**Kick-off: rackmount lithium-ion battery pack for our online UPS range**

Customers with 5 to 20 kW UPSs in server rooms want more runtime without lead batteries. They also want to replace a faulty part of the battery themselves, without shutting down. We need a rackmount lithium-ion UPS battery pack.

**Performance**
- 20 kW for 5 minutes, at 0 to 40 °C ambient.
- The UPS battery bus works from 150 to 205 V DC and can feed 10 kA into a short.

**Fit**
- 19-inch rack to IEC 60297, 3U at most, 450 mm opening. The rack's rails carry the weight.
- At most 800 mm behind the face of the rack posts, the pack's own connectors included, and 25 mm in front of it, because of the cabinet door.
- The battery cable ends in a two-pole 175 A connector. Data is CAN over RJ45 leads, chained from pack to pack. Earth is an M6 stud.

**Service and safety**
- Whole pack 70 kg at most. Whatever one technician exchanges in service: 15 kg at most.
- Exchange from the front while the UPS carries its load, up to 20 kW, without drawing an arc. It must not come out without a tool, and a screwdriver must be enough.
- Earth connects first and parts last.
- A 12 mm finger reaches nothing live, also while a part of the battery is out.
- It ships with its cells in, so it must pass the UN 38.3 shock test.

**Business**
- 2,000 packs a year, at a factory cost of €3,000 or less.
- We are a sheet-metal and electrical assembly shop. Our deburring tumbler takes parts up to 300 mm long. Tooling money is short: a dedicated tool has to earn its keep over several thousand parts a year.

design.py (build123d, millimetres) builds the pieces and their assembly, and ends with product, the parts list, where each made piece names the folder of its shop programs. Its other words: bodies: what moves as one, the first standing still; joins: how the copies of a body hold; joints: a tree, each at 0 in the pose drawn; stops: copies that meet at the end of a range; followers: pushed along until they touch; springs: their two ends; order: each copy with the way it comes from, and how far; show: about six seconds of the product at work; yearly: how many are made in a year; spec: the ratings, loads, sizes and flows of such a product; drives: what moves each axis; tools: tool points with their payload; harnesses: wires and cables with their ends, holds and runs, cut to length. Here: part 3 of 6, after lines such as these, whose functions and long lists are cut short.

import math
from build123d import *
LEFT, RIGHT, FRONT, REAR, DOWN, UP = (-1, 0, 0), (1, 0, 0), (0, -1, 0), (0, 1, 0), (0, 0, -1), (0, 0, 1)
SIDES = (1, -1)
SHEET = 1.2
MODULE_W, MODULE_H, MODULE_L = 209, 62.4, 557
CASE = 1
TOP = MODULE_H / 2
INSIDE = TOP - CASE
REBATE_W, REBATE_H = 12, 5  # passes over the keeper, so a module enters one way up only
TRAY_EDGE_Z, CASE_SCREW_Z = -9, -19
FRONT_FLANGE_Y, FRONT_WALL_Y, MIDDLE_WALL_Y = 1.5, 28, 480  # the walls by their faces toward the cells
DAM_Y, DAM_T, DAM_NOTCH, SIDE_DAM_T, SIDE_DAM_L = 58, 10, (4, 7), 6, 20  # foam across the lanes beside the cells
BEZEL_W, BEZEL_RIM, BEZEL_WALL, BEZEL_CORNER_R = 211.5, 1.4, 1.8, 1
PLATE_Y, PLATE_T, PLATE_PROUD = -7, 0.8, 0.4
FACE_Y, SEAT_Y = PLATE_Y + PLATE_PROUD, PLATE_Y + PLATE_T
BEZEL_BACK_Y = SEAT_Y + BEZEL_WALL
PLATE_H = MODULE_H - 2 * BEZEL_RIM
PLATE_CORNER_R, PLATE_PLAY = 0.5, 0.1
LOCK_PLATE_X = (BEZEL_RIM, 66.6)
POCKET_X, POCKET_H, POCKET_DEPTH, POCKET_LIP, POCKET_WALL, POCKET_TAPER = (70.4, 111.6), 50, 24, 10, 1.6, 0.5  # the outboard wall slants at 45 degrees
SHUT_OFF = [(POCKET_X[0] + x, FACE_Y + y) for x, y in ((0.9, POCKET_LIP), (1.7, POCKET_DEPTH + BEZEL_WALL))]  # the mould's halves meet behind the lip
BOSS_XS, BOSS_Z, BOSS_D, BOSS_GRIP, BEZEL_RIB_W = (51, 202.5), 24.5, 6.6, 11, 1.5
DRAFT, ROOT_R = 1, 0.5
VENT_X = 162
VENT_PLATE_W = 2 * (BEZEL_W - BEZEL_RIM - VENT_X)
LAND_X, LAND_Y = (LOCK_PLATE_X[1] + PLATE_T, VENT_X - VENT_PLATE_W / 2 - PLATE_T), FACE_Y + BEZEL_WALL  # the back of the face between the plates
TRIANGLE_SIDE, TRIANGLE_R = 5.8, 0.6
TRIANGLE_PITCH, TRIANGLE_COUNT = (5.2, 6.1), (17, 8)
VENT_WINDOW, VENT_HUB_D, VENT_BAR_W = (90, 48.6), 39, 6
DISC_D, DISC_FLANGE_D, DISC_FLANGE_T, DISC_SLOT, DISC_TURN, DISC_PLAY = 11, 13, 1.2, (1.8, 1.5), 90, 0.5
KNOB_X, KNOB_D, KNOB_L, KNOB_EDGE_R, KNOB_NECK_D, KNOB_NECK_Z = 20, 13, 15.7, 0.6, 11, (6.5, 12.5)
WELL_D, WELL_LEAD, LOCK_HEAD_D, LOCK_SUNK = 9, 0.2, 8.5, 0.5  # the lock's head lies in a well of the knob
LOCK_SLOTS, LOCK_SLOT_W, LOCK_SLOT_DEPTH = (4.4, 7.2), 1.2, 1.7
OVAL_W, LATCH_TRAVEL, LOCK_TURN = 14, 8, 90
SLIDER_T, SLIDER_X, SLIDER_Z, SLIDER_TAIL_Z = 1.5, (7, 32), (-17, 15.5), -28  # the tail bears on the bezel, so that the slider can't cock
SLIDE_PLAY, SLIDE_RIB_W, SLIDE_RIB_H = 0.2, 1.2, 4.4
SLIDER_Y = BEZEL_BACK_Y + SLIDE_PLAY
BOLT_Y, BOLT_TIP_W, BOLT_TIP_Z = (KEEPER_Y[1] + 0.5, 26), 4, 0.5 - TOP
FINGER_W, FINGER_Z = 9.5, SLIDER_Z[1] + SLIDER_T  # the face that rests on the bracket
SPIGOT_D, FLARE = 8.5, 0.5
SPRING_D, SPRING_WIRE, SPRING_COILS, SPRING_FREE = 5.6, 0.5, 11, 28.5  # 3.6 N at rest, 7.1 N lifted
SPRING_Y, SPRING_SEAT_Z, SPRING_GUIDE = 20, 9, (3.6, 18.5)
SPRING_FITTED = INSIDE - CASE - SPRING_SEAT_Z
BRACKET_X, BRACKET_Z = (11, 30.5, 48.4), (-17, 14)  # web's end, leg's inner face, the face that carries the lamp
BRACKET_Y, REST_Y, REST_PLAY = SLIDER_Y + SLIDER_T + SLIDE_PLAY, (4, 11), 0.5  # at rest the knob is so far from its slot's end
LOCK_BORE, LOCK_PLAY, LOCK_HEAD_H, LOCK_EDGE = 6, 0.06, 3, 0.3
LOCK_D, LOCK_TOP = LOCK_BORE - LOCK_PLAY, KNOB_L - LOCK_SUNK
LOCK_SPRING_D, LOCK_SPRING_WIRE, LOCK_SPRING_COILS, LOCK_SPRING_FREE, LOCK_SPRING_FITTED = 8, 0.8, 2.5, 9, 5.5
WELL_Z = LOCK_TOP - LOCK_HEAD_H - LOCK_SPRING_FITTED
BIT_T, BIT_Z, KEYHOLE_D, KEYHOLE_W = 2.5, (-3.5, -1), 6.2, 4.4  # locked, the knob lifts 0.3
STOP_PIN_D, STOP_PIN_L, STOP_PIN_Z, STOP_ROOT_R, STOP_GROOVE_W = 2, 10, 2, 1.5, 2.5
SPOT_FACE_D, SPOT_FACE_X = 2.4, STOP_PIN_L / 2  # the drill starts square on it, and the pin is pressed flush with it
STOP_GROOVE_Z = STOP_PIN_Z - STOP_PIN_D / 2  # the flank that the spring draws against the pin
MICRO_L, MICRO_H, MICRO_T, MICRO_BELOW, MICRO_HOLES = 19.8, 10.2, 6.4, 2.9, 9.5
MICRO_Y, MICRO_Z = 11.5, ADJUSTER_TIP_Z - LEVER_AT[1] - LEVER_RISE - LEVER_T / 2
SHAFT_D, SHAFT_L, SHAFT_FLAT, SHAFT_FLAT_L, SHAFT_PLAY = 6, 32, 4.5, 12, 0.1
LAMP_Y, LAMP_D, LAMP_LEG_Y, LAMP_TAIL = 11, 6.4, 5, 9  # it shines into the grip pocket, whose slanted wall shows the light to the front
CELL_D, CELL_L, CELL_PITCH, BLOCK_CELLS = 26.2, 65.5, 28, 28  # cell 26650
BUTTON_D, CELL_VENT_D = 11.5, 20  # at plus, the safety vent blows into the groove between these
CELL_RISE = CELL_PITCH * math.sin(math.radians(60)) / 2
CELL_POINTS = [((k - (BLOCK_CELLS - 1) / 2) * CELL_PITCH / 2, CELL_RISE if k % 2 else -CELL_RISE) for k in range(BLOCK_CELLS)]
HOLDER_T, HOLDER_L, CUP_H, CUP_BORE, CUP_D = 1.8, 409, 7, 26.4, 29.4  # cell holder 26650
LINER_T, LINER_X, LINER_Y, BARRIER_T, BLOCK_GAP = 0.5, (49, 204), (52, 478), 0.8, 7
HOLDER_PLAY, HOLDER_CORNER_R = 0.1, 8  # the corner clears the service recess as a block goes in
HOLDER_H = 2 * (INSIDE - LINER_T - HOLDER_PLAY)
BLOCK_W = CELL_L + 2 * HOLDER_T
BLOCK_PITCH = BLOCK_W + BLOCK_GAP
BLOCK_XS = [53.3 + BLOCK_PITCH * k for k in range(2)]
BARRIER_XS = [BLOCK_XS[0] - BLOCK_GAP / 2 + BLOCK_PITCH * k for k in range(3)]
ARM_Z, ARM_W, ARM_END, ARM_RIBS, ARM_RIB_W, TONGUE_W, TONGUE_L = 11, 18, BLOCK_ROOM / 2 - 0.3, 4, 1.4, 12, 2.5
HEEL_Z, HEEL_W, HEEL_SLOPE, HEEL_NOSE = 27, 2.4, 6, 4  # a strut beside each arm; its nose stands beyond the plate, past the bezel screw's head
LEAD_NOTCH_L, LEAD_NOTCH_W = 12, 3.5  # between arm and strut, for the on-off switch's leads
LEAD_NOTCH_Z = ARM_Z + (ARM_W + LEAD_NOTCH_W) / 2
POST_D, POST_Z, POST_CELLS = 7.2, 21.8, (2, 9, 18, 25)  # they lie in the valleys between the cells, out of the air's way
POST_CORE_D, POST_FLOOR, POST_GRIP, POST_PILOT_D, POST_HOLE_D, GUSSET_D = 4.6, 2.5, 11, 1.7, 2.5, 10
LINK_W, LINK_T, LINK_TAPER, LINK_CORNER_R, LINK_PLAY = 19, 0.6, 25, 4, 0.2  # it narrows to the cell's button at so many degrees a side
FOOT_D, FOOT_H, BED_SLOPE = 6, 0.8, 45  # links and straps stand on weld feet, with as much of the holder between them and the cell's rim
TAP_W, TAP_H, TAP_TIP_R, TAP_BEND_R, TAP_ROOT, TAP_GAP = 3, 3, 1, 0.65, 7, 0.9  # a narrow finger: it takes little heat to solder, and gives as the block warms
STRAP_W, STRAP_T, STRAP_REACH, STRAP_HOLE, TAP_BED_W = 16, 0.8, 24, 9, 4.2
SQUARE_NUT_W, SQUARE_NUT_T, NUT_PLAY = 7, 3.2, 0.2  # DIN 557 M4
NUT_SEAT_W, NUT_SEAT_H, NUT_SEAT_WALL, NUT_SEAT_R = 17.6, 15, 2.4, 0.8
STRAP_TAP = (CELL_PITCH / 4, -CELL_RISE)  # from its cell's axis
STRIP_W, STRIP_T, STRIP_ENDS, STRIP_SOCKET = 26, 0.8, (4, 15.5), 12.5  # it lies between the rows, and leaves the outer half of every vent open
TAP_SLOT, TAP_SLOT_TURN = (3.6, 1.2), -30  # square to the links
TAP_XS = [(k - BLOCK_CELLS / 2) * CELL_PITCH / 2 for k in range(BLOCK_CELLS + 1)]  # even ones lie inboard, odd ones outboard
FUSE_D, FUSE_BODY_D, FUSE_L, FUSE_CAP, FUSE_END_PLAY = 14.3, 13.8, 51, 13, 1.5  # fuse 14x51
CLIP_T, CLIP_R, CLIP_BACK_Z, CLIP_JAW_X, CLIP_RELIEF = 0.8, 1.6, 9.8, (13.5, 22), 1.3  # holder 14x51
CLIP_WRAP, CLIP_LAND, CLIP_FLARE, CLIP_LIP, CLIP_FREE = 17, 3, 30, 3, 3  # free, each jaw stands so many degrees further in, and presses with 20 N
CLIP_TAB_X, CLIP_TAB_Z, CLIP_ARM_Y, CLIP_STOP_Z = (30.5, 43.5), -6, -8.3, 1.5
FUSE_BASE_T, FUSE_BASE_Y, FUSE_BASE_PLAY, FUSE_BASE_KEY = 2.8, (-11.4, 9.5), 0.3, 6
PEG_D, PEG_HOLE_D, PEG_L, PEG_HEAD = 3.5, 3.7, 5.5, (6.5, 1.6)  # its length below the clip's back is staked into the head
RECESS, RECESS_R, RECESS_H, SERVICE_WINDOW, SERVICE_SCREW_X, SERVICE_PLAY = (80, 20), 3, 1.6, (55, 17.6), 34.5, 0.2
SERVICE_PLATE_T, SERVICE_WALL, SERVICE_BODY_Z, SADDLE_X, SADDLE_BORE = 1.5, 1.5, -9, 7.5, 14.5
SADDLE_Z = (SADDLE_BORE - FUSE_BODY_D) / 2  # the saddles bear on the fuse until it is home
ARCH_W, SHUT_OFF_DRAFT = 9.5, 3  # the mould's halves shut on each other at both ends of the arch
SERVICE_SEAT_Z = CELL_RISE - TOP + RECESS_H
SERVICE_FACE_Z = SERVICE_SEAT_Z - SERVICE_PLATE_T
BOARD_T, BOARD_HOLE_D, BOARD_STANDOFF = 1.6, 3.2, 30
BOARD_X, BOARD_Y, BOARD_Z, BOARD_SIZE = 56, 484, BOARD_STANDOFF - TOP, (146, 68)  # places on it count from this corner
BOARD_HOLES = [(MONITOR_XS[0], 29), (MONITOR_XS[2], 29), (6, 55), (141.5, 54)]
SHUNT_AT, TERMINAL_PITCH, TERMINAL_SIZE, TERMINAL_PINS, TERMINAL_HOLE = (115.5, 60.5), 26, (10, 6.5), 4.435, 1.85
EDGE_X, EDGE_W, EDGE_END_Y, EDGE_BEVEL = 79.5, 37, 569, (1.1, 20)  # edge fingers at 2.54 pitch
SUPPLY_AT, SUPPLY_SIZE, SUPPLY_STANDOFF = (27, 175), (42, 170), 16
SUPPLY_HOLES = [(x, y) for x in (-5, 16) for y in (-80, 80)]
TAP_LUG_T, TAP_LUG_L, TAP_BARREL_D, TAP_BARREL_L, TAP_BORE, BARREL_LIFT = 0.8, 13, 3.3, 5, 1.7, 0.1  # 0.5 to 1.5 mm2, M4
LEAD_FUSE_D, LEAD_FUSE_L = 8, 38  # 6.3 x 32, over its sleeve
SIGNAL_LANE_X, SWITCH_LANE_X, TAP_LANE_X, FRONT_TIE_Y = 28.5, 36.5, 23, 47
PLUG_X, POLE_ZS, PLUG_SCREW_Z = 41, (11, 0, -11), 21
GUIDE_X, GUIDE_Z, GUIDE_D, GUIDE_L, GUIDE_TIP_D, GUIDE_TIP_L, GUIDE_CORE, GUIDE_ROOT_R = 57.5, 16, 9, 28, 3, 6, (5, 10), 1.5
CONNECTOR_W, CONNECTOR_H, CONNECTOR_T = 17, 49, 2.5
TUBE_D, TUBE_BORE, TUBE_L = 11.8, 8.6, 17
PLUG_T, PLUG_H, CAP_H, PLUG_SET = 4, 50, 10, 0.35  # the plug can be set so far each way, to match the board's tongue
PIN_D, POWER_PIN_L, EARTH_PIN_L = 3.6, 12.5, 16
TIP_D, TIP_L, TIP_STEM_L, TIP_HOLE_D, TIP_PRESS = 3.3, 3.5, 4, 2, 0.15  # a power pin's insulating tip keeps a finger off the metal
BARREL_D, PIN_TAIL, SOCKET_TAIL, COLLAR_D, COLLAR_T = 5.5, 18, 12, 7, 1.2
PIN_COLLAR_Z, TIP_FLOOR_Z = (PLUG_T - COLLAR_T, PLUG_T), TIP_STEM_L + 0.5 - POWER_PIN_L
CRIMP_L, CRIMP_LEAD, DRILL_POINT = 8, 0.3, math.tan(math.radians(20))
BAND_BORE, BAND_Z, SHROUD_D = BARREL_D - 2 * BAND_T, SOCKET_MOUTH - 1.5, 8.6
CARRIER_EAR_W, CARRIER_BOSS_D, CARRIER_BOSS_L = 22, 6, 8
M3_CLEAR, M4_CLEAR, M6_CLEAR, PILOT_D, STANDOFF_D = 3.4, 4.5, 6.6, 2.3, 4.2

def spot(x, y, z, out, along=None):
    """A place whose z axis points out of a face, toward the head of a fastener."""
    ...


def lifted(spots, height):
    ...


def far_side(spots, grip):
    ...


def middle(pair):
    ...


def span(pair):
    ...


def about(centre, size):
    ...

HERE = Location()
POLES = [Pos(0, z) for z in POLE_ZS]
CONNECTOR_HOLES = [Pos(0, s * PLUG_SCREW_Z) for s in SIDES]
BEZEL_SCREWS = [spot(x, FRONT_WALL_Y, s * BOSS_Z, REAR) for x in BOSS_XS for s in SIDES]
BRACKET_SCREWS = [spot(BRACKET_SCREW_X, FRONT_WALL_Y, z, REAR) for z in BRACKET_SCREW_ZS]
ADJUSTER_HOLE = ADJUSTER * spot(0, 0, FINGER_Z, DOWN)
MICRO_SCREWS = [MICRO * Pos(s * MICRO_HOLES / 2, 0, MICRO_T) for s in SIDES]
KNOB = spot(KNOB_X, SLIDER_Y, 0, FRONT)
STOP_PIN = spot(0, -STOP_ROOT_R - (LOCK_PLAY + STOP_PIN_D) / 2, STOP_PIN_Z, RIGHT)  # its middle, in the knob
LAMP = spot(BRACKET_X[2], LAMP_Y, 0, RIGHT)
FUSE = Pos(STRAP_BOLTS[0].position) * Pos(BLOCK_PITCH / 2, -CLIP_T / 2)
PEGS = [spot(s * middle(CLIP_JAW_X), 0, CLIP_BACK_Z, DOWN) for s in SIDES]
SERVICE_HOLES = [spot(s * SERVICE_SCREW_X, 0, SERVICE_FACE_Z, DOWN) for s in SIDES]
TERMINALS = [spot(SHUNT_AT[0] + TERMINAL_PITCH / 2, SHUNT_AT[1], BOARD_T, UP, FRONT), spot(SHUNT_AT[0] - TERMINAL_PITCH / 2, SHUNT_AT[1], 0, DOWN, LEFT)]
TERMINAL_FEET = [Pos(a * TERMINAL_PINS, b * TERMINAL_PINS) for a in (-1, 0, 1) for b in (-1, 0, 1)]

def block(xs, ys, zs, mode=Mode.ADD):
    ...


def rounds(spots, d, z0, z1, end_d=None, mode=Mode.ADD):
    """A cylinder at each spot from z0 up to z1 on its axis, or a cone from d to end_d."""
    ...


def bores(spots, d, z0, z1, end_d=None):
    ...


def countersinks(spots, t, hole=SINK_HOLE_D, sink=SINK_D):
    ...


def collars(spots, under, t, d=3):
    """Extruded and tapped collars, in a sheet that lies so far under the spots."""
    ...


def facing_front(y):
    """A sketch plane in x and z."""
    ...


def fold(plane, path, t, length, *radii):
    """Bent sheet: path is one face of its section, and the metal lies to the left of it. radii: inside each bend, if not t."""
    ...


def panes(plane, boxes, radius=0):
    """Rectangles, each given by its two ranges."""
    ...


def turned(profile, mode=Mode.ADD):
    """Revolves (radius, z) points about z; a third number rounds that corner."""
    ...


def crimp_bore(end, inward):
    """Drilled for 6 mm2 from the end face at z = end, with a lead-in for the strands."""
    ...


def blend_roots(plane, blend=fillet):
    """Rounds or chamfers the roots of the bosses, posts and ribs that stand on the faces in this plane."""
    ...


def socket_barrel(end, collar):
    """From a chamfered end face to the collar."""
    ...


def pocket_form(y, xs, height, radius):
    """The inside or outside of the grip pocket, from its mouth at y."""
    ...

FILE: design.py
def make_bezel():
    def level(y, xs=(0, BEZEL_W)):
        return bezel.edges().filter_by_position(Axis.Y, *about(y, 0.01)).filter_by_position(Axis.X, *xs)

    with BuildPart() as bezel:
        case_edge, face, seat, back = (facing_front(y) for y in (0, FACE_Y, SEAT_Y, BEZEL_BACK_Y))
        extrude(panes(case_edge, [((0, BEZEL_W), (-TOP, TOP))], BEZEL_CORNER_R), -FACE_Y, taper=DRAFT)
        fillet(bezel.edges().group_by(Axis.Y)[0], 0.4)
        hollow = ((BEZEL_WALL, BEZEL_W - BEZEL_WALL), about(0, MODULE_H - 2 * BEZEL_WALL))
        extrude(panes(case_edge, [hollow], 0.8), -BEZEL_BACK_Y, taper=DRAFT, mode=Mode.SUBTRACT)
        fillet(level(BEZEL_BACK_Y), ROOT_R)
        recesses = [(about(x, w + 2 * PLATE_PLAY), about(0, PLATE_H + 2 * PLATE_PLAY)) for x, w in ((middle(LOCK_PLATE_X), span(LOCK_PLATE_X)), (VENT_X, VENT_PLATE_W))]
        extrude(panes(seat, recesses, PLATE_CORNER_R), PLATE_T, mode=Mode.SUBTRACT)
        fillet(level(SEAT_Y), 2 * PLATE_PLAY)

        # Air windows round the switch's hub, and the slot whose end stops the lifted latch
        with BuildSketch(back):
            with Locations((VENT_X, 0)):
                RectangleRounded(*VENT_WINDOW, 1)
                Circle(VENT_HUB_D / 2, mode=Mode.SUBTRACT)
                Rectangle(VENT_BAR_W, MODULE_H, mode=Mode.SUBTRACT)
                Circle(DISC_D / 2 + 0.2)
            with Locations((KNOB_X, (LATCH_TRAVEL - REST_PLAY) / 2)):
                SlotOverall(KNOB_D + LATCH_TRAVEL + REST_PLAY, KNOB_D + 2 * SLIDE_PLAY, rotation=90)
        extrude(amount=BEZEL_WALL, mode=Mode.SUBTRACT)

        # Between the plates the face is cored to its wall
        land_h = span(hollow[1]) + 2 * LAND_Y * math.tan(math.radians(DRAFT))
        extrude(panes(facing_front(LAND_Y), [(LAND_X, about(0, land_h))], 0.8), -BEZEL_WALL, mode=Mode.SUBTRACT)
        fillet(level(LAND_Y, about(middle(LAND_X), span(LAND_X) + 1)), 0.3)

        # Grip pocket, open inboard behind a lip that the fingers hook round
        near, far = POCKET_X
        add(pocket_form(LAND_Y, (near - POCKET_WALL, far + POCKET_TAPER), POCKET_H + 2 * POCKET_WALL, POCKET_WALL))
        blend_roots(facing_front(LAND_Y))
        add(pocket_form(FACE_Y, POCKET_X, POCKET_H, ROOT_R), mode=Mode.SUBTRACT)
        with BuildSketch():
            Polygon(*SHUT_OFF, *((LAND_X[0], y) for _, y in SHUT_OFF[::-1]), align=None)
        extrude(amount=TOP, both=True, mode=Mode.SUBTRACT)

        # Slider guides, the rib that keeps fingers from the latch, and screw bosses cored from both ends
        guide_xs = about(middle(SLIDER_X), span(SLIDER_X) + 2 * SLIDE_PLAY + SLIDE_RIB_W)
        guides = [(about(x, SLIDE_RIB_W), (SLIDER_Z[0], SLIDER_Z[1] + LATCH_TRAVEL)) for x in guide_xs]
        extrude(panes(back, guides[:1], ROOT_R), -SLIDE_RIB_H, taper=0.5)
        extrude(panes(back, guides[1:], ROOT_R), -SLIDER_T - SLIDE_PLAY)
        fillet([edge for x in guide_xs for edge in level(BEZEL_BACK_Y, about(x, 2 * SLIDE_RIB_W))], ROOT_R)
        extrude(panes(back, [(about(BOSS_XS[0], BEZEL_RIB_W), (-BOSS_Z, BOSS_Z))]), -POCKET_DEPTH, taper=0.5)
        root = SEAT_Y - FRONT_WALL_Y
        rounds(BEZEL_SCREWS, BOSS_D, root, -CASE, BOSS_D - 0.7)
        flanks = bezel.edges().filter_by_position(Axis.X, *about(BOSS_XS[0], 2)).filter_by_position(Axis.Z, *about(0, 2 * BOSS_Z - BOSS_D / 2))
        fillet(flanks.filter_by_position(Axis.Y, 1, POCKET_DEPTH / 2), 2 * ROOT_R)
        fillet(level(BEZEL_BACK_Y, about(BOSS_XS[0], BOSS_D)), ROOT_R)
        ties = [((BOSS_XS[0], near - POCKET_WALL / 2), about(s * BOSS_Z, BEZEL_RIB_W)) for s in SIDES]  # lead the pull from the lip to the bosses
        extrude(panes(seat, ties), 2 * PLATE_T - POCKET_LIP, taper=0.5)
        bores(BEZEL_SCREWS, 4, root, -BOSS_GRIP, 3.4)
        bores(BEZEL_SCREWS, PILOT_D, -BOSS_GRIP, 0, PILOT_D + 0.2)
        with BuildSketch(Plane.YZ.offset(BOSS_XS[0])) as notch:  # the lamp looks through the rib
            with Locations((LAMP_Y - LAMP_D / 2, 0)):
                Trapezoid(LAMP_D, POCKET_DEPTH, 90 + 2 * DRAFT, rotation=-90, align=(Align.CENTER, Align.MIN))
            fillet(notch.vertices().group_by(Axis.X)[0], 2)
        extrude(amount=BEZEL_RIB_W, both=True, mode=Mode.SUBTRACT)
    return bezel.part


def triangle_places():
    """Middle and turn of each vent hole. Eight are left out round the switch."""
    columns, rows = TRIANGLE_COUNT
    height = TRIANGLE_SIDE * math.sin(math.radians(60))
    sag = (height - TRIANGLE_R) / 2 - height / 3  # from the row's centre line to a triangle's middle
    places = []
    for row in range(rows):
        for column in range(columns):
            across, up = column - (columns - 1) / 2, (rows - 1) / 2 - row
            way = -1 if (row + column) % 2 else 1
            if abs(across) + abs(up) > 2:
                places.append(Location((across * TRIANGLE_PITCH[0], up * TRIANGLE_PITCH[1] - way * sag), 90 * way))
    return places


def make_vent_plate():
    with BuildPart() as punch:
        with BuildSketch() as triangle:
            RegularPolygon(TRIANGLE_SIDE / math.sqrt(3), 3)
            fillet(triangle.vertices(), TRIANGLE_R)
        extrude(amount=PLATE_T)
    with BuildPart() as plate:
        with BuildSketch():
            RectangleRounded(VENT_PLATE_W, PLATE_H, PLATE_CORNER_R)
            Circle(DISC_D / 2 + 0.2, mode=Mode.SUBTRACT)
        extrude(amount=PLATE_T)
        with Locations(*triangle_places()):
            add(punch.part, mode=Mode.SUBTRACT)
    return plate.part


def make_lock_plate():
    with BuildPart() as plate:
        with BuildSketch():
            RectangleRounded(span(LOCK_PLATE_X), PLATE_H, PLATE_CORNER_R)
            with Locations((KNOB_X - middle(LOCK_PLATE_X), LATCH_TRAVEL / 2)):
                SlotCenterToCenter(LATCH_TRAVEL, OVAL_W, rotation=90, mode=Mode.SUBTRACT)
        extrude(amount=PLATE_T)
    return plate.part

def make_switch_knob():
    """The slotted on-off disc; its face is z = 0, and its flange behind the bezel keeps it on the shaft."""
    with BuildPart() as knob:
        flange, shaft_end = PLATE_Y - BEZEL_BACK_Y - DISC_PLAY, PLATE_Y - FRONT_WALL_Y + SHAFT_L
        rounds([HERE], DISC_D, flange, 0, DISC_D - 0.1)
        fillet(knob.edges().group_by(Axis.Z)[-1], 0.4)
        rounds([HERE], DISC_FLANGE_D, flange - DISC_FLANGE_T, flange)
        rounds([HERE], 8.6, shaft_end - 9, flange - DISC_FLANGE_T, 8.8)
        for z in (flange, flange - DISC_FLANGE_T):
            blend_roots(Plane.XY.offset(z))
        slot = panes(Plane.YZ, [(about(0, DISC_SLOT[0]), about(0, 2 * DISC_SLOT[1]))], ROOT_R)
        extrude(slot, DISC_D / 2, both=True, mode=Mode.SUBTRACT)
        with BuildSketch(Plane.XY.offset(shaft_end)):  # keyed by the shaft's flat
            Circle((SHAFT_D + SHAFT_PLAY) / 2)
            with Locations((0, SHAFT_FLAT)):
                Rectangle(SHAFT_D, SHAFT_D, mode=Mode.SUBTRACT)
        seat = extrude(amount=-3, mode=Mode.SUBTRACT)
        extrude(seat.faces().sort_by(Axis.Z)[0], 6, taper=-0.6, mode=Mode.SUBTRACT)
    return knob.part


def make_slider():
    """Carries the knob. Its leg is the bolt, ramped to ride over the keeper; the screw in its finger works the latch switch."""
    with BuildPart() as slider:
        (x0, x1), (z0, z1), (catch, heel) = SLIDER_X, SLIDER_Z, BOLT_Y
        fold(Plane.XY.offset(z0), [(x0, heel), (x0, SLIDER_Y), (x1, SLIDER_Y)], SLIDER_T, SPRING_SEAT_Z - z0)
        block((x0 + 3 * SLIDER_T, x1), (SLIDER_Y, SLIDER_Y + SLIDER_T), (SLIDER_TAIL_Z, z1))
        fold(Plane.YZ.offset(x1 - FINGER_W), [(MICRO_Y, FINGER_Z + SLIDER_T), (SLIDER_Y, FINGER_Z + SLIDER_T), (SLIDER_Y, 0)], SLIDER_T, FINGER_W)
        with BuildSketch(Plane.YZ.offset(x0)):
            Polygon((catch, z0), (catch, BOLT_TIP_Z), (catch + BOLT_TIP_W, BOLT_TIP_Z), (heel, REBATE_H - TOP), (heel, z0), align=None)
            with Locations((SPRING_Y, SPRING_SEAT_Z)):
                RectangleRounded(*SPRING_GUIDE, 1)
        extrude(amount=SLIDER_T)
        countersinks(far_side([KNOB], SLIDER_T), SLIDER_T, SPIGOT_D, SPIGOT_D + 2 * FLARE)
        collars([ADJUSTER_HOLE], 0, SLIDER_T)
    return slider.part


def make_latch_bracket():
    """Backs the slider and carries the latch switch and the lamp. The slider's finger rests on its lug, beside the switch.
    The lock's bit passes along its keyhole only when turned upright."""
    with BuildPart() as bracket:
        start, leg, end = BRACKET_X
        foot = FRONT_WALL_Y - CASE - SHEET
        fold(Plane.XY.offset(BRACKET_Z[0]), [(start, BRACKET_Y), (leg + SHEET, BRACKET_Y), (leg + SHEET, foot), (end - SHEET, foot), (end - SHEET, LAMP_LEG_Y)],
             SHEET, span(BRACKET_Z))
        with BuildSketch(facing_front(BRACKET_Y)) as keyhole:
            with Locations((KNOB_X, 0)):
                Circle(KEYHOLE_D / 2)
                Rectangle(KEYHOLE_W, LATCH_TRAVEL + KEYHOLE_D / 2, align=(Align.CENTER, Align.MIN))
            fillet(keyhole.vertices().group_by(Axis.Y)[-1], SHEET / 2)
        extrude(amount=-SHEET, mode=Mode.SUBTRACT)
        extrude(panes(Plane.YZ.offset(leg), [(REST_Y, (0, FINGER_Z))], SHEET), SHEET)
        collars(MICRO_SCREWS, MICRO_T, SHEET, 2)
        collars(BRACKET_SCREWS, CASE, SHEET)
        bores([LAMP], LAMP_D, -SHEET, 0)
    return bracket.part


def knob_spigot():
    return [(SPIGOT_D / 2, -SLIDER_T), (SPIGOT_D / 2, 0), (KNOB_D / 2 - 0.2, 0), (KNOB_D / 2, 0.2)]


def knob_neck():
    rim, neck, (start, end) = KNOB_D / 2, KNOB_NECK_D / 2, KNOB_NECK_Z
    return [(rim, start - rim + neck), (neck, start, KNOB_EDGE_R), (neck, end, KNOB_EDGE_R), (rim, end + rim - neck)]


def knob_crown():
    return [(KNOB_D / 2, KNOB_L, KNOB_EDGE_R)]


def latch_knob_blank():
    """Reamed for the lock stud; spot-faced and drilled for the stop pin, which crosses the edge of that bore."""
    with BuildPart() as knob:
        turned([(0, -SLIDER_T), *knob_spigot(), *knob_neck(), *knob_crown(), (0, KNOB_L)])
        bores([HERE], LOCK_BORE, -SLIDER_T, WELL_Z)
        bores([HERE], WELL_D, WELL_Z, KNOB_L)
        bores([HERE], WELL_D, KNOB_L - WELL_LEAD, KNOB_L, WELL_D + 2 * WELL_LEAD)
        bores([STOP_PIN], SPOT_FACE_D, SPOT_FACE_X, KNOB_D / 2)
        bores([STOP_PIN], STOP_PIN_D, *about(0, KNOB_D))
    return knob.part


def make_latch_knob():
    """As set: its knurled spigot is flared into the slider's countersink."""
    with BuildPart() as knob:
        add(latch_knob_blank())
        rounds([HERE], SPIGOT_D + 2 * FLARE, -SLIDER_T, FLARE - SLIDER_T, SPIGOT_D)
        punch = FLARE + 0.1  # the depth of its cone
        bores([HERE], LOCK_BORE + 2 * punch, -SLIDER_T, punch - SLIDER_T, LOCK_BORE)
    return knob.part


def lock_shank():
    """From the bit's end to the head's rim."""
    r, under = LOCK_D / 2, LOCK_TOP - LOCK_HEAD_H
    return [(r - LOCK_EDGE, BIT_Z[0]), (r, BIT_Z[0] + LOCK_EDGE), (r, under), (LOCK_HEAD_D / 2, under)]


def lock_crown():
    return [(LOCK_HEAD_D / 2 - LOCK_EDGE, LOCK_TOP), (LOCK_HEAD_D / 2, LOCK_TOP - LOCK_EDGE)]


def make_lock_stud():
    """Drawn locked, with its bit across the keyhole. The stop pin lies in its groove, keeps it in and meets a flat at each end of the turn."""
    with BuildPart() as stud:
        turned([(0, BIT_Z[0]), *lock_shank(), *lock_crown()[::-1], (0, LOCK_TOP)])
        for s in SIDES:
            block(about(0, LOCK_BORE), (s * BIT_T / 2, s * LOCK_BORE), BIT_Z, Mode.SUBTRACT)
        with BuildSketch(Plane.XY.offset(STOP_GROOVE_Z)):
            Circle(LOCK_BORE / 2)
            with Locations((-STOP_ROOT_R, -STOP_ROOT_R)):
                RectangleRounded(LOCK_BORE, LOCK_BORE, STOP_ROOT_R, align=Align.MIN, mode=Mode.SUBTRACT)
        extrude(amount=STOP_GROOVE_W, mode=Mode.SUBTRACT)
        with BuildSketch(Plane.XY.offset(LOCK_TOP)):  # cross recess with one long slot
            for length, angle in zip(LOCK_SLOTS, (0, 90)):
                SlotOverall(length, LOCK_SLOT_W, rotation=angle)
        extrude(amount=-LOCK_SLOT_DEPTH, mode=Mode.SUBTRACT)
    return stud.part


def make_lock_spring():
    """Between the well's floor and the stud's head; its friction keeps the lock as it is set."""
    with BuildPart() as spring:
        rounds([HERE], LOCK_SPRING_D, 0, LOCK_SPRING_FITTED)
        bores([HERE], LOCK_SPRING_D - 2 * LOCK_SPRING_WIRE, 0, LOCK_SPRING_FITTED)
    return spring.part


def make_latch_spring():
    with BuildPart() as spring:
        rounds([HERE], SPRING_D, 0, SPRING_FITTED)
        bores([HERE], SPRING_D - 2 * SPRING_WIRE, 0, SPRING_FITTED)
    return spring.part


# ================================================================ cell blocks
def holder_outline(hand=1):
    """A plate with an arm and a tongue at each end, for the slots in the cross walls."""
    with BuildSketch() as outline:
        RectangleRounded(HOLDER_L, HOLDER_H, HOLDER_CORNER_R)
        for s in SIDES:
            with Locations((s * ARM_END / 2, -s * hand * ARM_Z)):
                Rectangle(ARM_END, ARM_W)
                RectangleRounded(ARM_END + 2 * TONGUE_L, TONGUE_W, 1)
    return outline.sketch


def holder_posts(hand, inward=0):
    return [Pos(CELL_POINTS[k][0], math.copysign(POST_Z - inward, -hand * CELL_POINTS[k][1])) for k in POST_CELLS]


def link_end(width, length, play=0):
    """From a cell's axis along x: round over its button, so that the vent stays open, and widening from there."""
    r, half, angle = BUTTON_D / 2 + play, width / 2 + play, math.radians(LINK_TAPER)
    side = [(-r * math.sin(angle), r * math.cos(angle)), (half / math.tan(angle) - r / math.sin(angle), half), (length, half)]
    with BuildSketch() as end:
        Polygon(*((x, -y) for x, y in side), *side[::-1], align=None)
        fillet(end.vertices().group_by(Axis.X)[1], LINK_CORNER_R + play)
        Circle(r)
    return end.sketch


def link_outline(play=0):
    half = link_end(LINK_W, CELL_PITCH / 2, play)
    with BuildSketch() as outline:
        with PolarLocations(0, 2), Locations((-CELL_PITCH / 2, 0)):
            add(half)
    return outline.sketch


def link_beds(hand):
    """Their sloping sides lead the links in. Those of the terminal holder begin at the second cell, and two more take the end straps."""
    beds = [(link_outline(LINK_PLAY), [Location((u + CELL_PITCH / 4, 0), -60) for u, _ in CELL_POINTS[hand > 0:-1:2]])]
    if hand > 0:
        with BuildSketch(mode=Mode.PRIVATE) as finger:
            SlotCenterPoint(Vector(STRAP_TAP) / 2, STRAP_TAP, TAP_BED_W)
        ends = [Rot(0, 0, turn) * Pos(*CELL_POINTS[-1]) for turn in (0, 180)]
        beds += [(link_end(STRAP_W, STRAP_REACH, LINK_PLAY), ends), (finger.sketch, ends)]
    for outline, spots in beds:
        with BuildPart(mode=Mode.PRIVATE) as bed:
            extrude(outline, HOLDER_T, dir=DOWN, taper=-BED_SLOPE)
        with Locations(*lifted(spots, HOLDER_T - FOOT_H)):
            add(bed.part, mode=Mode.SUBTRACT)


def nut_seats():
    """Behind each strap's leg a square nut drops into a pocket, between two buttresses and on a sill.
    A channel ties these to the end cup, so that the screw's 1.2 N m stay off the cell's weld."""
    (u, v), floor = CELL_POINTS[-1], Plane.XY.offset(HOLDER_T)
    face, width = u + STRAP_REACH - HOLDER_PLAY, SQUARE_NUT_W + NUT_PLAY
    back, sill = face - SQUARE_NUT_T - NUT_PLAY, floor.offset(STRAP_HOLE - width / 2)
    with BuildPart(mode=Mode.PRIVATE) as seat:
        for start, across in ((u, width + 2 * NUT_SEAT_WALL), (back, NUT_SEAT_W)):
            extrude(panes(floor, [((start, face), about(v, across))], ROOT_R), NUT_SEAT_H - HOLDER_T, taper=DRAFT / 2)
        extrude(panes(sill, [((back, face + 1), about(v, width))]), NUT_SEAT_H, taper=-DRAFT / 2, mode=Mode.SUBTRACT)
        for end, across in ((back - ARM_RIB_W, width), (back + NUT_SEAT_R + NUT_PLAY, M4_CLEAR)):  # the screw passes between the nut's two stops
            with BuildPart(mode=Mode.SUBTRACT) as channel:
                extrude(panes(floor.offset(HOLDER_T), [((u - 1, end), about(v, across))]), NUT_SEAT_H, taper=-DRAFT / 2)
                fillet(channel.edges(), NUT_SEAT_R)
        bores([Pos(u, v)], CUP_BORE + 1, 0, NUT_SEAT_H, CUP_BORE + 1.5)
    with PolarLocations(0, 2):
        add(seat.part)


def arm_ribs(hand):
    """From the cups to the cross walls: they carry the block when the module is knocked sideways or endwise."""
    run = (CELL_POINTS[-2][0], ARM_END)
    for width, height, taper in ((ARM_RIB_W, CUP_H, 0.5), (ARM_RIB_W + 2 * ROOT_R, 1.5 * ROOT_R, 45)):  # rib and root
        with BuildSketch(Plane.XY.offset(HOLDER_T)) as ribs:
            with PolarLocations(0, 2), Locations((middle(run), -hand * ARM_Z)), GridLocations(0, ARM_W / ARM_RIBS, 1, ARM_RIBS):
                Rectangle(span(run), width)
        extrude(ribs.sketch, height, taper=taper)


def heels(hand):
    """Struts from the cups to the bends of the cross walls: an endwise knock goes straight into the walls' flanges, and spares their thin webs."""
    start, toe = CELL_POINTS[-2][0], ARM_END - HEEL_NOSE
    for end in (Plane.XY, Plane.XY.rotated((0, 0, 180))):
        extrude(panes(end, [((0, toe), (-hand * ARM_Z, -hand * HOLDER_H / 2))], 1), HOLDER_T)
        extrude(panes(end, [(about(ARM_END, 2 * LEAD_NOTCH_L), about(-hand * LEAD_NOTCH_Z, LEAD_NOTCH_W))], 1), HOLDER_T, mode=Mode.SUBTRACT)
    for width, reach, height, taper in ((HEEL_W, ARM_END, CUP_H, 0.5), (HEEL_W + 2 * ROOT_R, toe, 1.5 * ROOT_R, 45)):  # rib and root
        line = [(u, -hand * (HEEL_Z - (ARM_END - u) * math.tan(math.radians(HEEL_SLOPE)))) for u in (start, reach)]
        with BuildSketch(Plane.XY.offset(HOLDER_T)) as struts:
            with PolarLocations(0, 2):
                Polygon(*((u, v - width / 2) for u, v in line), *((u, v + width / 2) for u, v in line[::-1]), align=None)
        extrude(struts.sketch, height, taper=taper)


def cell_holder(hand, post_floor, post_hole):
    """Cups on a plate that covers each cell's rim and leaves its vent open; the links lie in beds on its outside. Hollow posts meet the other half."""
    points = [(u, hand * v) for u, v in CELL_POINTS]
    cups, posts, top = [Pos(*p) for p in points], holder_posts(hand), HOLDER_T + CUP_H
    extrude(holder_outline(hand), HOLDER_T)
    rounds(cups, CUP_D, HOLDER_T, top, CUP_D - 0.2)
    with BuildSketch(Plane.XY.offset(HOLDER_T)) as web:
        Polygon(points[0], points[-2], points[-1], points[1], align=None)
    extrude(web.sketch, CUP_H, dir=UP)
    rounds(holder_posts(hand, 1), GUSSET_D, HOLDER_T, top, GUSSET_D - 0.2)
    blend_roots(Plane.XY.offset(HOLDER_T), chamfer)
    rounds(posts, POST_D, HOLDER_T, BLOCK_W / 2, POST_D - 0.7)
    arm_ribs(hand)
    heels(hand)
    with BuildPart(mode=Mode.PRIVATE) as seat:
        turned([(0, HOLDER_T), (CUP_BORE / 2 - 0.4, HOLDER_T), (CUP_BORE / 2, HOLDER_T + 0.4), (CUP_BORE / 2 + 0.07, top), (0, top)])
    with Locations(*cups):
        add(seat.part, mode=Mode.SUBTRACT)
    bores([Pos(u, -v / 3) for u, v in points[1:-1]], 2.7, HOLDER_T, top, 2.9)  # cores between the cups
    bores(posts, POST_CORE_D + 0.6, 0, BLOCK_W / 2 - post_floor, POST_CORE_D)
    bores(posts, post_hole + post_floor / 50, BLOCK_W / 2 - post_floor, BLOCK_W / 2, post_hole)
    bores(cups, CELL_VENT_D, 0, HOLDER_T)
    link_beds(hand)


def make_terminal_holder():
    """The inboard half, with the two end straps; the screws cut into its posts."""
    with BuildPart() as holder:
        cell_holder(1, POST_GRIP, POST_PILOT_D)
        nut_seats()
    return holder.part


def make_link_holder():
    """The outboard half; the screws' heads lie deep in its posts."""
    with BuildPart() as holder:
        cell_holder(-1, POST_FLOOR, POST_HOLE_D)
    return holder.part


def tap_finger(plane, length, t):
    """Lies along -x on the plane's y = 0, and turns up at its origin; its round tip finds the hole in the sense strip."""
    with BuildPart() as finger:
        fold(plane.offset(-TAP_W / 2), [(-length, 0), (t / 2, 0), (t / 2, TAP_H)], t, TAP_W, min(t, TAP_BEND_R))
        tip = finger.faces().sort_by(Axis(plane.origin, plane.y_dir))[-1]
        fillet(tip.edges().sort_by(SortBy.LENGTH)[:2], TAP_TIP_R)
    add(finger.part)


def weld_foot(plane, t):
    """A round dimple with walls at 45 degrees; plane is the face that it rises from."""
    rounds([plane.location], FOOT_D + 2 * FOOT_H, 0, FOOT_H, FOOT_D)
    bores([plane.location], FOOT_D + 2 * FOOT_H, -t, FOOT_H - t, FOOT_D)


def make_cell_link():
    """It lies in the holder's bed on z = 0. Its two feet are welded to the cells; its finger is soldered to the sense strip."""
    with BuildPart() as link:
        extrude(link_outline(), LINK_T, dir=UP)
        extrude(panes(Plane.XY, [((-TAP_ROOT, TAP_H + TAP_GAP / 2), about(0, TAP_W + 2 * TAP_GAP))], TAP_GAP / 2), LINK_T, mode=Mode.SUBTRACT)
        tap_finger(Plane.XZ, TAP_ROOT, LINK_T)
        for x in about(0, CELL_PITCH):
            weld_foot(Plane((x, 0, 0), RIGHT, DOWN), LINK_T)
    return link.part


def make_end_strap():
    """It lies in the holder's bed on z = 0. Its foot is welded to a block's last cell; its finger reaches the sense strip."""
    with BuildPart() as strap:
        face, hole = STRAP_REACH + STRAP_T, FOOT_H + STRAP_HOLE
        fold(facing_front(STRAP_W / 2), [(STRAP_REACH / 2, -STRAP_T), (face, -STRAP_T), (face, hole + 6)], STRAP_T, STRAP_W)
        fillet(strap.edges().filter_by(Axis.X).group_by(Axis.Z)[-1], 2)
        extrude(link_end(STRAP_W, STRAP_REACH / 2), STRAP_T, dir=DOWN)
        vent, button = CELL_VENT_D / 2, BUTTON_D / 2
        with BuildSketch() as notch:  # leaves the vent's outer half as open as a link does
            Polygon((vent, 0), (vent + 9, STRAP_W), (-button, STRAP_W), (-button, button), (1.8, button), align=None)
            fillet(notch.vertices().group_by(Axis.Y)[0], 1)
        extrude(notch.sketch, STRAP_T, dir=DOWN, mode=Mode.SUBTRACT)
        tap_finger(Plane((*STRAP_TAP, 0), STRAP_TAP, Vector(STRAP_TAP).cross(Vector(DOWN))), Vector(STRAP_TAP).length, STRAP_T)
        weld_foot(Plane.XY, STRAP_T)
        bores([spot(face, 0, hole, RIGHT)], M4_CLEAR, -STRAP_T, 0)
    return strap.part


def sense_strip(taps):
    """Each tap's finger stands through a plated slot, and is soldered from outside."""
    extrude(panes(Plane.XY, [((taps[0] - STRIP_ENDS[0], taps[-1] + STRIP_ENDS[1]), about(0, STRIP_W))], 1), STRIP_T)
    with BuildSketch() as slots:
        with Locations(*[(x, 0) for x in taps]):
            SlotOverall(*TAP_SLOT, rotation=TAP_SLOT_TURN)
    extrude(slots.sketch, STRIP_T, mode=Mode.SUBTRACT)


def make_sense_strip():
    with BuildPart() as strip:
        sense_strip(TAP_XS[::2])
    return strip.part


def make_short_sense_strip():
    with BuildPart() as strip:
        sense_strip(TAP_XS[1::2])
    return strip.part


def make_barrier():
    with BuildPart() as barrier:
        extrude(holder_outline(), BARRIER_T)
    return barrier.part


def make_liner():
    with BuildPart() as liner:
        extrude(panes(Plane.XY, [(about(0, span(LINER_X)), about(0, span(LINER_Y)))], 3), LINER_T)
    return liner.part


def make_air_dam():
    """Shuts the lane, so that the fan draws its air through the cell blocks; it goes on over the wires, which lie in its notches."""
    with BuildPart() as dam:
        roof, barrier = REBATE_H - INSIDE, BARRIER_XS[0] - BARRIER_T / 2
        with BuildSketch():
            Polygon((2 * CASE, roof), (REBATE_W + CASE / 2, roof), (REBATE_W + REBATE_H + CASE / 2, -INSIDE), (barrier, -INSIDE), (barrier, INSIDE),
                    (CASE, INSIDE), (CASE, 0), (2 * CASE, TRAY_EDGE_Z), align=None)
            fillet(vertices(), CASE)
        extrude(amount=DAM_T)
        notches = panes(Plane.XY, [(about(x, DAM_NOTCH[0]), about(-INSIDE, 2 * DAM_NOTCH[1])) for x in (SIGNAL_LANE_X, SWITCH_LANE_X)], 1)
        extrude(notches, DAM_T, mode=Mode.SUBTRACT)
    return dam.part


def make_side_dam():
    """Shuts the narrow lane between the outer barrier and the case."""
    with BuildPart() as dam:
        extrude(panes(Plane.XY, [(about(0, SIDE_DAM_L), about(0, HOLDER_H))], 1), SIDE_DAM_T)
    return dam.part


# ================================================================ service break
def make_fuse_clip():
    """Two jaws, open downward, snap over the fuse's cap. The back is staked to the base; the tab is bolted to the end strap, and its nose is the fuse's end stop."""
    with BuildPart() as clip:
        r, back = FUSE_D / 2, (CLIP_BACK_Z, CLIP_BACK_Z + CLIP_T)
        seat = Vector(r, -r * math.tan(math.radians(CLIP_WRAP / 2)))
        throat = seat + Vector(0, -CLIP_LAND).rotate(Axis.Z, -CLIP_WRAP)
        jaw = [Vector(r, CLIP_BACK_Z), seat, throat, throat + Vector(0, -CLIP_LIP).rotate(Axis.Z, CLIP_FLARE)]
        radii = (CLIP_R, r, CLIP_R)
        fold(Plane.YZ.offset(CLIP_JAW_X[0]), [*((-p.X, p.Y) for p in jaw[::-1]), *jaw], CLIP_T, span(CLIP_JAW_X), *radii, *radii)
        block((CLIP_JAW_X[1], CLIP_TAB_X[0] - CLIP_RELIEF), about(0, FUSE_D - 2 * CLIP_R), back)
        block((CLIP_JAW_X[1] + CLIP_RELIEF, CLIP_TAB_X[0]), (CLIP_ARM_Y, -CLIP_T / 2 - CLIP_R), back)
        fold(Plane.YZ.offset(CLIP_TAB_X[0]), [(CLIP_ARM_Y, CLIP_BACK_Z), (-CLIP_T / 2, CLIP_BACK_Z), (-CLIP_T / 2, CLIP_TAB_Z)], CLIP_T, span(CLIP_TAB_X), CLIP_R)
        block(((FUSE_L + FUSE_END_PLAY) / 2, CLIP_TAB_X[0]), about(0, CLIP_T), (CLIP_TAB_Z, CLIP_STOP_Z))
        bores([spot(BLOCK_PITCH / 2, 0, 0, REAR)], M4_CLEAR, *about(0, CLIP_T))
        bores(PEGS[:1], PEG_HOLE_D, -CLIP_T, 0)
    return clip.part


def fuse_base_blank(peg_l=PEG_L):
    """An open frame behind both clips, which lets the air through. Its keys slide in between the ribs of the inboard block's arms,
    so the push and pull of the service plug go to the front wall and stay off the straps."""
    with BuildPart() as base:
        floor, centre = CLIP_BACK_Z + CLIP_T, BLOCK_XS[0] + BLOCK_W / 2 - FUSE.position.X
        width = CELL_L - 2 * (CUP_H + FUSE_BASE_PLAY)
        grooves = about(CELL_RISE + ARM_Z, 2 * ARM_W / ARM_RIBS)
        (x0, x1), (near, far) = about(centre, width - 2 * FUSE_BASE_T), about(-middle(CLIP_JAW_X), FUSE_BASE_T)
        body = [(about(centre, width), (floor, grooves[1])), ((centre, CLIP_JAW_X[1]), (floor, floor + FUSE_BASE_T))]
        keys = [(about(centre, width + 2 * FUSE_BASE_KEY), about(z, FUSE_BASE_T)) for z in grooves]
        windows = [(xs, (floor + FUSE_BASE_T, grooves[1] - FUSE_BASE_T / 2)) for xs in ((x0, near), (far, x1))]
        with BuildSketch(Plane.XZ) as section:
            add(panes(Plane.XY, body + keys))
            fillet(section.vertices(), ROOT_R)
            add(panes(Plane.XY, windows, 1), mode=Mode.SUBTRACT)
        for y in FUSE_BASE_Y:
            extrude(section.sketch, -y, taper=DRAFT / 2)
        rounds(PEGS, PEG_D, -CLIP_T - FUSE_BASE_T / 2, peg_l)
    return base.part


def make_fuse_base():
    """As set: its pegs are heat-staked over the clips' backs."""
    with BuildPart() as base:
        add(fuse_base_blank(0))
        rounds(PEGS, PEG_HEAD[0], 0, PEG_HEAD[1])
    return base.part


def service_hollows():
    """Two wells for finger and thumb, and between them the sight window that cores the arch."""
    with BuildPart(mode=Mode.PRIVATE) as hollows:
        face, depth, lean = Plane.XY.offset(SERVICE_FACE_Z), SADDLE_Z - SERVICE_FACE_Z, math.tan(math.radians(DRAFT / 2))
        length, width = (side - 2 * (SERVICE_PLAY + SERVICE_WALL) for side in SERVICE_WINDOW)
        with BuildSketch(Plane.YZ):
            with Locations((0, SADDLE_Z)):
                Circle(SADDLE_BORE / 2)
                Trapezoid(SADDLE_BORE + 2 * depth * lean, depth, 90 - DRAFT / 2, align=(Align.CENTER, Align.MAX))
        extrude(amount=SADDLE_X, both=True)
        extrude(panes(face, [(about(0, 2 * (SADDLE_X - SERVICE_WALL)), about(0, RECESS[1]))]), SADDLE_BORE - SERVICE_FACE_Z, taper=SHUT_OFF_DRAFT, mode=Mode.INTERSECT)
        wells = [((s * SADDLE_X, s * length / 2), about(0, width)) for s in SIDES]
        extrude(panes(face, wells, 1), SERVICE_BODY_Z - SERVICE_WALL - SERVICE_FACE_Z, taper=DRAFT)
        fillet(hollows.edges().filter_by_position(Axis.Z, *about(SERVICE_BODY_Z - SERVICE_WALL, 0.01)), ROOT_R)
    return hollows.part


def make_service_plug():
    """The fuse slides in endwise: two saddles push it into the clips, and the arch between them pulls it out."""
    with BuildPart() as plug:
        seat, bore = Plane.XY.offset(SERVICE_SEAT_Z), [Location((0, 0, SADDLE_Z), (0, 90, 0))]
        (length, width), plate = ([about(0, side - 2 * SERVICE_PLAY) for side in sides] for sides in (SERVICE_WINDOW, RECESS))
        extrude(panes(seat, [plate], RECESS_R), -SERVICE_PLATE_T)
        extrude(panes(seat, [(length, width)], 1 + SERVICE_WALL), SERVICE_BODY_Z - SERVICE_SEAT_Z, taper=DRAFT / 2)
        extrude(panes(seat, [(about(0, 2 * SADDLE_X), width)]), SADDLE_Z - SERVICE_SEAT_Z, taper=DRAFT / 2)
        arch_d = plug.faces().sort_by(Axis.Z)[-1].bounding_box().size.Y
        with BuildPart():
            extrude(panes(Plane.XY.offset(SADDLE_Z), [(about(0, ARCH_W), about(0, RECESS[1]))]), arch_d, taper=SHUT_OFF_DRAFT)
            rounds(bore, arch_d, -SADDLE_X, SADDLE_X, mode=Mode.INTERSECT)
        bores(bore, SADDLE_BORE, -SADDLE_X, SADDLE_X)
        add(service_hollows(), mode=Mode.SUBTRACT)
        countersinks(SERVICE_HOLES, SERVICE_PLATE_T)
    return plug.part


# ================================================================ management board and plug
def make_management_board():
    """Its origin is the front inboard corner; the tongue is bevelled for the signal socket."""
    with BuildPart() as board:
        with BuildSketch() as outline:
            Rectangle(*BOARD_SIZE, align=Align.MIN)
            with Locations((EDGE_X - BOARD_X, 0)):
                Rectangle(EDGE_W, EDGE_END_Y - BOARD_Y, align=(Align.CENTER, Align.MIN))
            fillet(outline.vertices(), 1)
        extrude(amount=BOARD_T)
        bores([Pos(*hole) for hole in BOARD_HOLES], BOARD_HOLE_D, 0, BOARD_T)
        bores([terminal * foot for terminal in TERMINALS for foot in TERMINAL_FEET], TERMINAL_HOLE, -BOARD_T, 0)
        end, (depth, angle) = EDGE_END_Y - BOARD_Y, EDGE_BEVEL
        with BuildSketch(Plane.YZ):
            for z, s in zip((0, BOARD_T), SIDES):
                Polygon((end - depth, z), (end, z), (end, z + s * depth * math.tan(math.radians(angle))), align=None)
        extrude(amount=BOARD_SIZE[0], mode=Mode.SUBTRACT)
    return board.part


def make_supply_board():
    with BuildPart() as board:
        with BuildSketch():
            RectangleRounded(*SUPPLY_SIZE, 1)
        extrude(amount=BOARD_T)
        bores([Pos(*hole) for hole in SUPPLY_HOLES], BOARD_HOLE_D, 0, BOARD_T)
    return board.part

def make_plug_housing():
    """Its flange lies inside the rear wall, on z = 0; shroud tubes and guide posts stand out through the wall."""
    with BuildPart() as plug:
        reach, (core_d, core_l) = GUIDE_X - PLUG_X, GUIDE_CORE
        posts = [Pos(reach, s * GUIDE_Z) for s in SIDES]
        ears = [((0, reach + GUIDE_D), about(s * GUIDE_Z, PLUG_H - 2 * GUIDE_Z)) for s in SIDES]
        with BuildSketch() as flange:
            add(panes(Plane.XY, [((-CONNECTOR_W / 2, BOARD_X - PLUG_X - 1), about(0, PLUG_H)), *ears]))
            fillet(flange.vertices(), 2)
        extrude(flange.sketch, PLUG_T, taper=DRAFT)
        rounds(POLES, TUBE_D - 0.4, -TUBE_L, 0, TUBE_D)
        extrude(panes(-Plane.XY, [(about(0, 6), POLE_ZS[::2])]), TUBE_L, taper=DRAFT)
        blend_roots(Plane.XY)
        rounds(posts, GUIDE_D - 0.4, GUIDE_TIP_L - GUIDE_L, 0, GUIDE_D)
        fillet(plug.edges(Select.LAST).filter_by(GeomType.CIRCLE).group_by(Axis.Z)[-1], GUIDE_ROOT_R)
        rounds(posts, GUIDE_TIP_D, -GUIDE_L, GUIDE_TIP_L - GUIDE_L, GUIDE_D - 0.4)
        bores(posts, core_d - 0.3, -core_l, PLUG_T, core_d)  # cored at the root and fluted beyond
        flutes = [post * Rot(0, 0, 45 + 90 * k) * Pos(GUIDE_D / 2 - 0.2, 0) for post in posts for k in range(4)]
        bores(flutes, GUIDE_D / 2 + 0.2, -GUIDE_L, -core_l - 2, GUIDE_D / 2 - 0.2)
        bores(POLES, TUBE_BORE + 0.4, -TUBE_L, -ROOT_R, TUBE_BORE)
        bores(POLES, TUBE_BORE, -ROOT_R, 0, TUBE_BORE - 2 * ROOT_R)
        bores(POLES, PIN_D + 0.2, 0, PIN_COLLAR_Z[0], PIN_D + 0.9)
        bores(POLES, COLLAR_D + 0.2, *PIN_COLLAR_Z)
        bores(CONNECTOR_HOLES, 3.1, 0, PLUG_T, 3.2)
    return plug.part


def make_plug_cap():
    """The plug's screws draw it onto the housing's flange: it shuts in the pins' collars and shrouds their tails."""
    with BuildPart() as cap:
        extrude(panes(Plane.XY, [(about(0, CONNECTOR_W), about(0, PLUG_H))], 2), CONNECTOR_T)
        rounds(POLES, SHROUD_D, CONNECTOR_T, CAP_H, SHROUD_D - 0.3)
        rounds(CONNECTOR_HOLES, CARRIER_BOSS_D + 0.2, CONNECTOR_T, CAP_H, CARRIER_BOSS_D)
        blend_roots(Plane.XY.offset(CONNECTOR_T))
        bores(POLES, BARREL_D + 0.4, 0, CAP_H, BARREL_D + 0.2)
        bores(POLES, BARREL_D + 0.8, 0, 0.3, BARREL_D + 0.2)
        bores(CONNECTOR_HOLES, PILOT_D + 0.2, 0, CAP_H, PILOT_D)
    return cap.part


def pin_nose(length, tipped):
    r = PIN_D / 2
    lead_in = [(TIP_D / 2, -length), (r, 0.5 - length)] if tipped else [(r - 0.7, -length), (r, 1.2 - length, 1.5)]
    return [*lead_in, (r, PIN_COLLAR_Z[0], 0.4), (COLLAR_D / 2, PIN_COLLAR_Z[0])]


def pin_tail():
    return socket_barrel(PIN_TAIL, PIN_COLLAR_Z[1])


def contact_pin(length, tipped=False):
    """Its collar lies between the plug's housing and cap; the tail is crimped."""
    turned([(0, -length), *pin_nose(length, tipped), *pin_tail()[::-1], (0, PIN_TAIL)])
    crimp_bore(PIN_TAIL, -1)


def make_power_pin():
    with BuildPart() as pin:
        contact_pin(POWER_PIN_L, tipped=True)
        r = TIP_HOLE_D / 2
        turned([(0, -POWER_PIN_L), (r, -POWER_PIN_L), (r, TIP_FLOOR_Z), (0, TIP_FLOOR_Z + r * DRILL_POINT)], Mode.SUBTRACT)
    return pin.part


def make_pin_tip():
    """Its shoulder is z = 0, and its stem is pressed into the pin."""
    with BuildPart() as tip:
        r, stem = TIP_D / 2, (TIP_HOLE_D + TIP_PRESS) / 2
        turned([(0, -TIP_L), (r - 0.7, -TIP_L, ROOT_R), (r - 0.05, -TIP_L / 2), (r, 0), (stem, 0), (stem, TIP_STEM_L - 1), (stem - 0.2, TIP_STEM_L), (0, TIP_STEM_L)])
    return tip.part


def make_earth_pin():
    with BuildPart() as pin:
        contact_pin(EARTH_PIN_L)
    return pin.part


# ================================================================ bought units
def make_cell():
    """Minus on z = 0; the sleeve and its ring cover the rim at plus."""
    with BuildPart() as cell:
        rounds([HERE], CELL_D, 0, CELL_L)
        chamfer(cell.edges().filter_by(GeomType.CIRCLE), 0.5)
        bores([HERE], CELL_VENT_D, CELL_L - 0.6, CELL_L)
        rounds([HERE], BUTTON_D, CELL_L - 0.6, CELL_L)
    return cell.part


def make_fuse_body():
    with BuildPart() as body:
        rounds([Rot(0, 90, 0)], FUSE_BODY_D, FUSE_CAP - FUSE_L / 2, FUSE_L / 2 - FUSE_CAP)
    return body.part


def make_fuse_cap():
    with BuildPart() as cap:
        rounds([Rot(0, 90, 0)], FUSE_D, FUSE_L / 2 - FUSE_CAP, FUSE_L / 2)
        chamfer(cap.edges().filter_by(GeomType.CIRCLE).sort_by(Axis.X)[-1], 0.5)
    return cap.part


def make_lead_fuse():
    """An axial fuse in its sleeve. One wire is crimped in a lug, whose mouth is z = 0; the lead leaves the other end."""
    with BuildPart() as fuse:
        rounds([HERE], LEAD_FUSE_D, 0, LEAD_FUSE_L)
        chamfer(fuse.edges().filter_by(GeomType.CIRCLE), (LEAD_FUSE_D - TAP_BARREL_D) / 2)
        rounds([HERE], TAP_BORE, 1 - TAP_BARREL_L, 0)
    return fuse.part
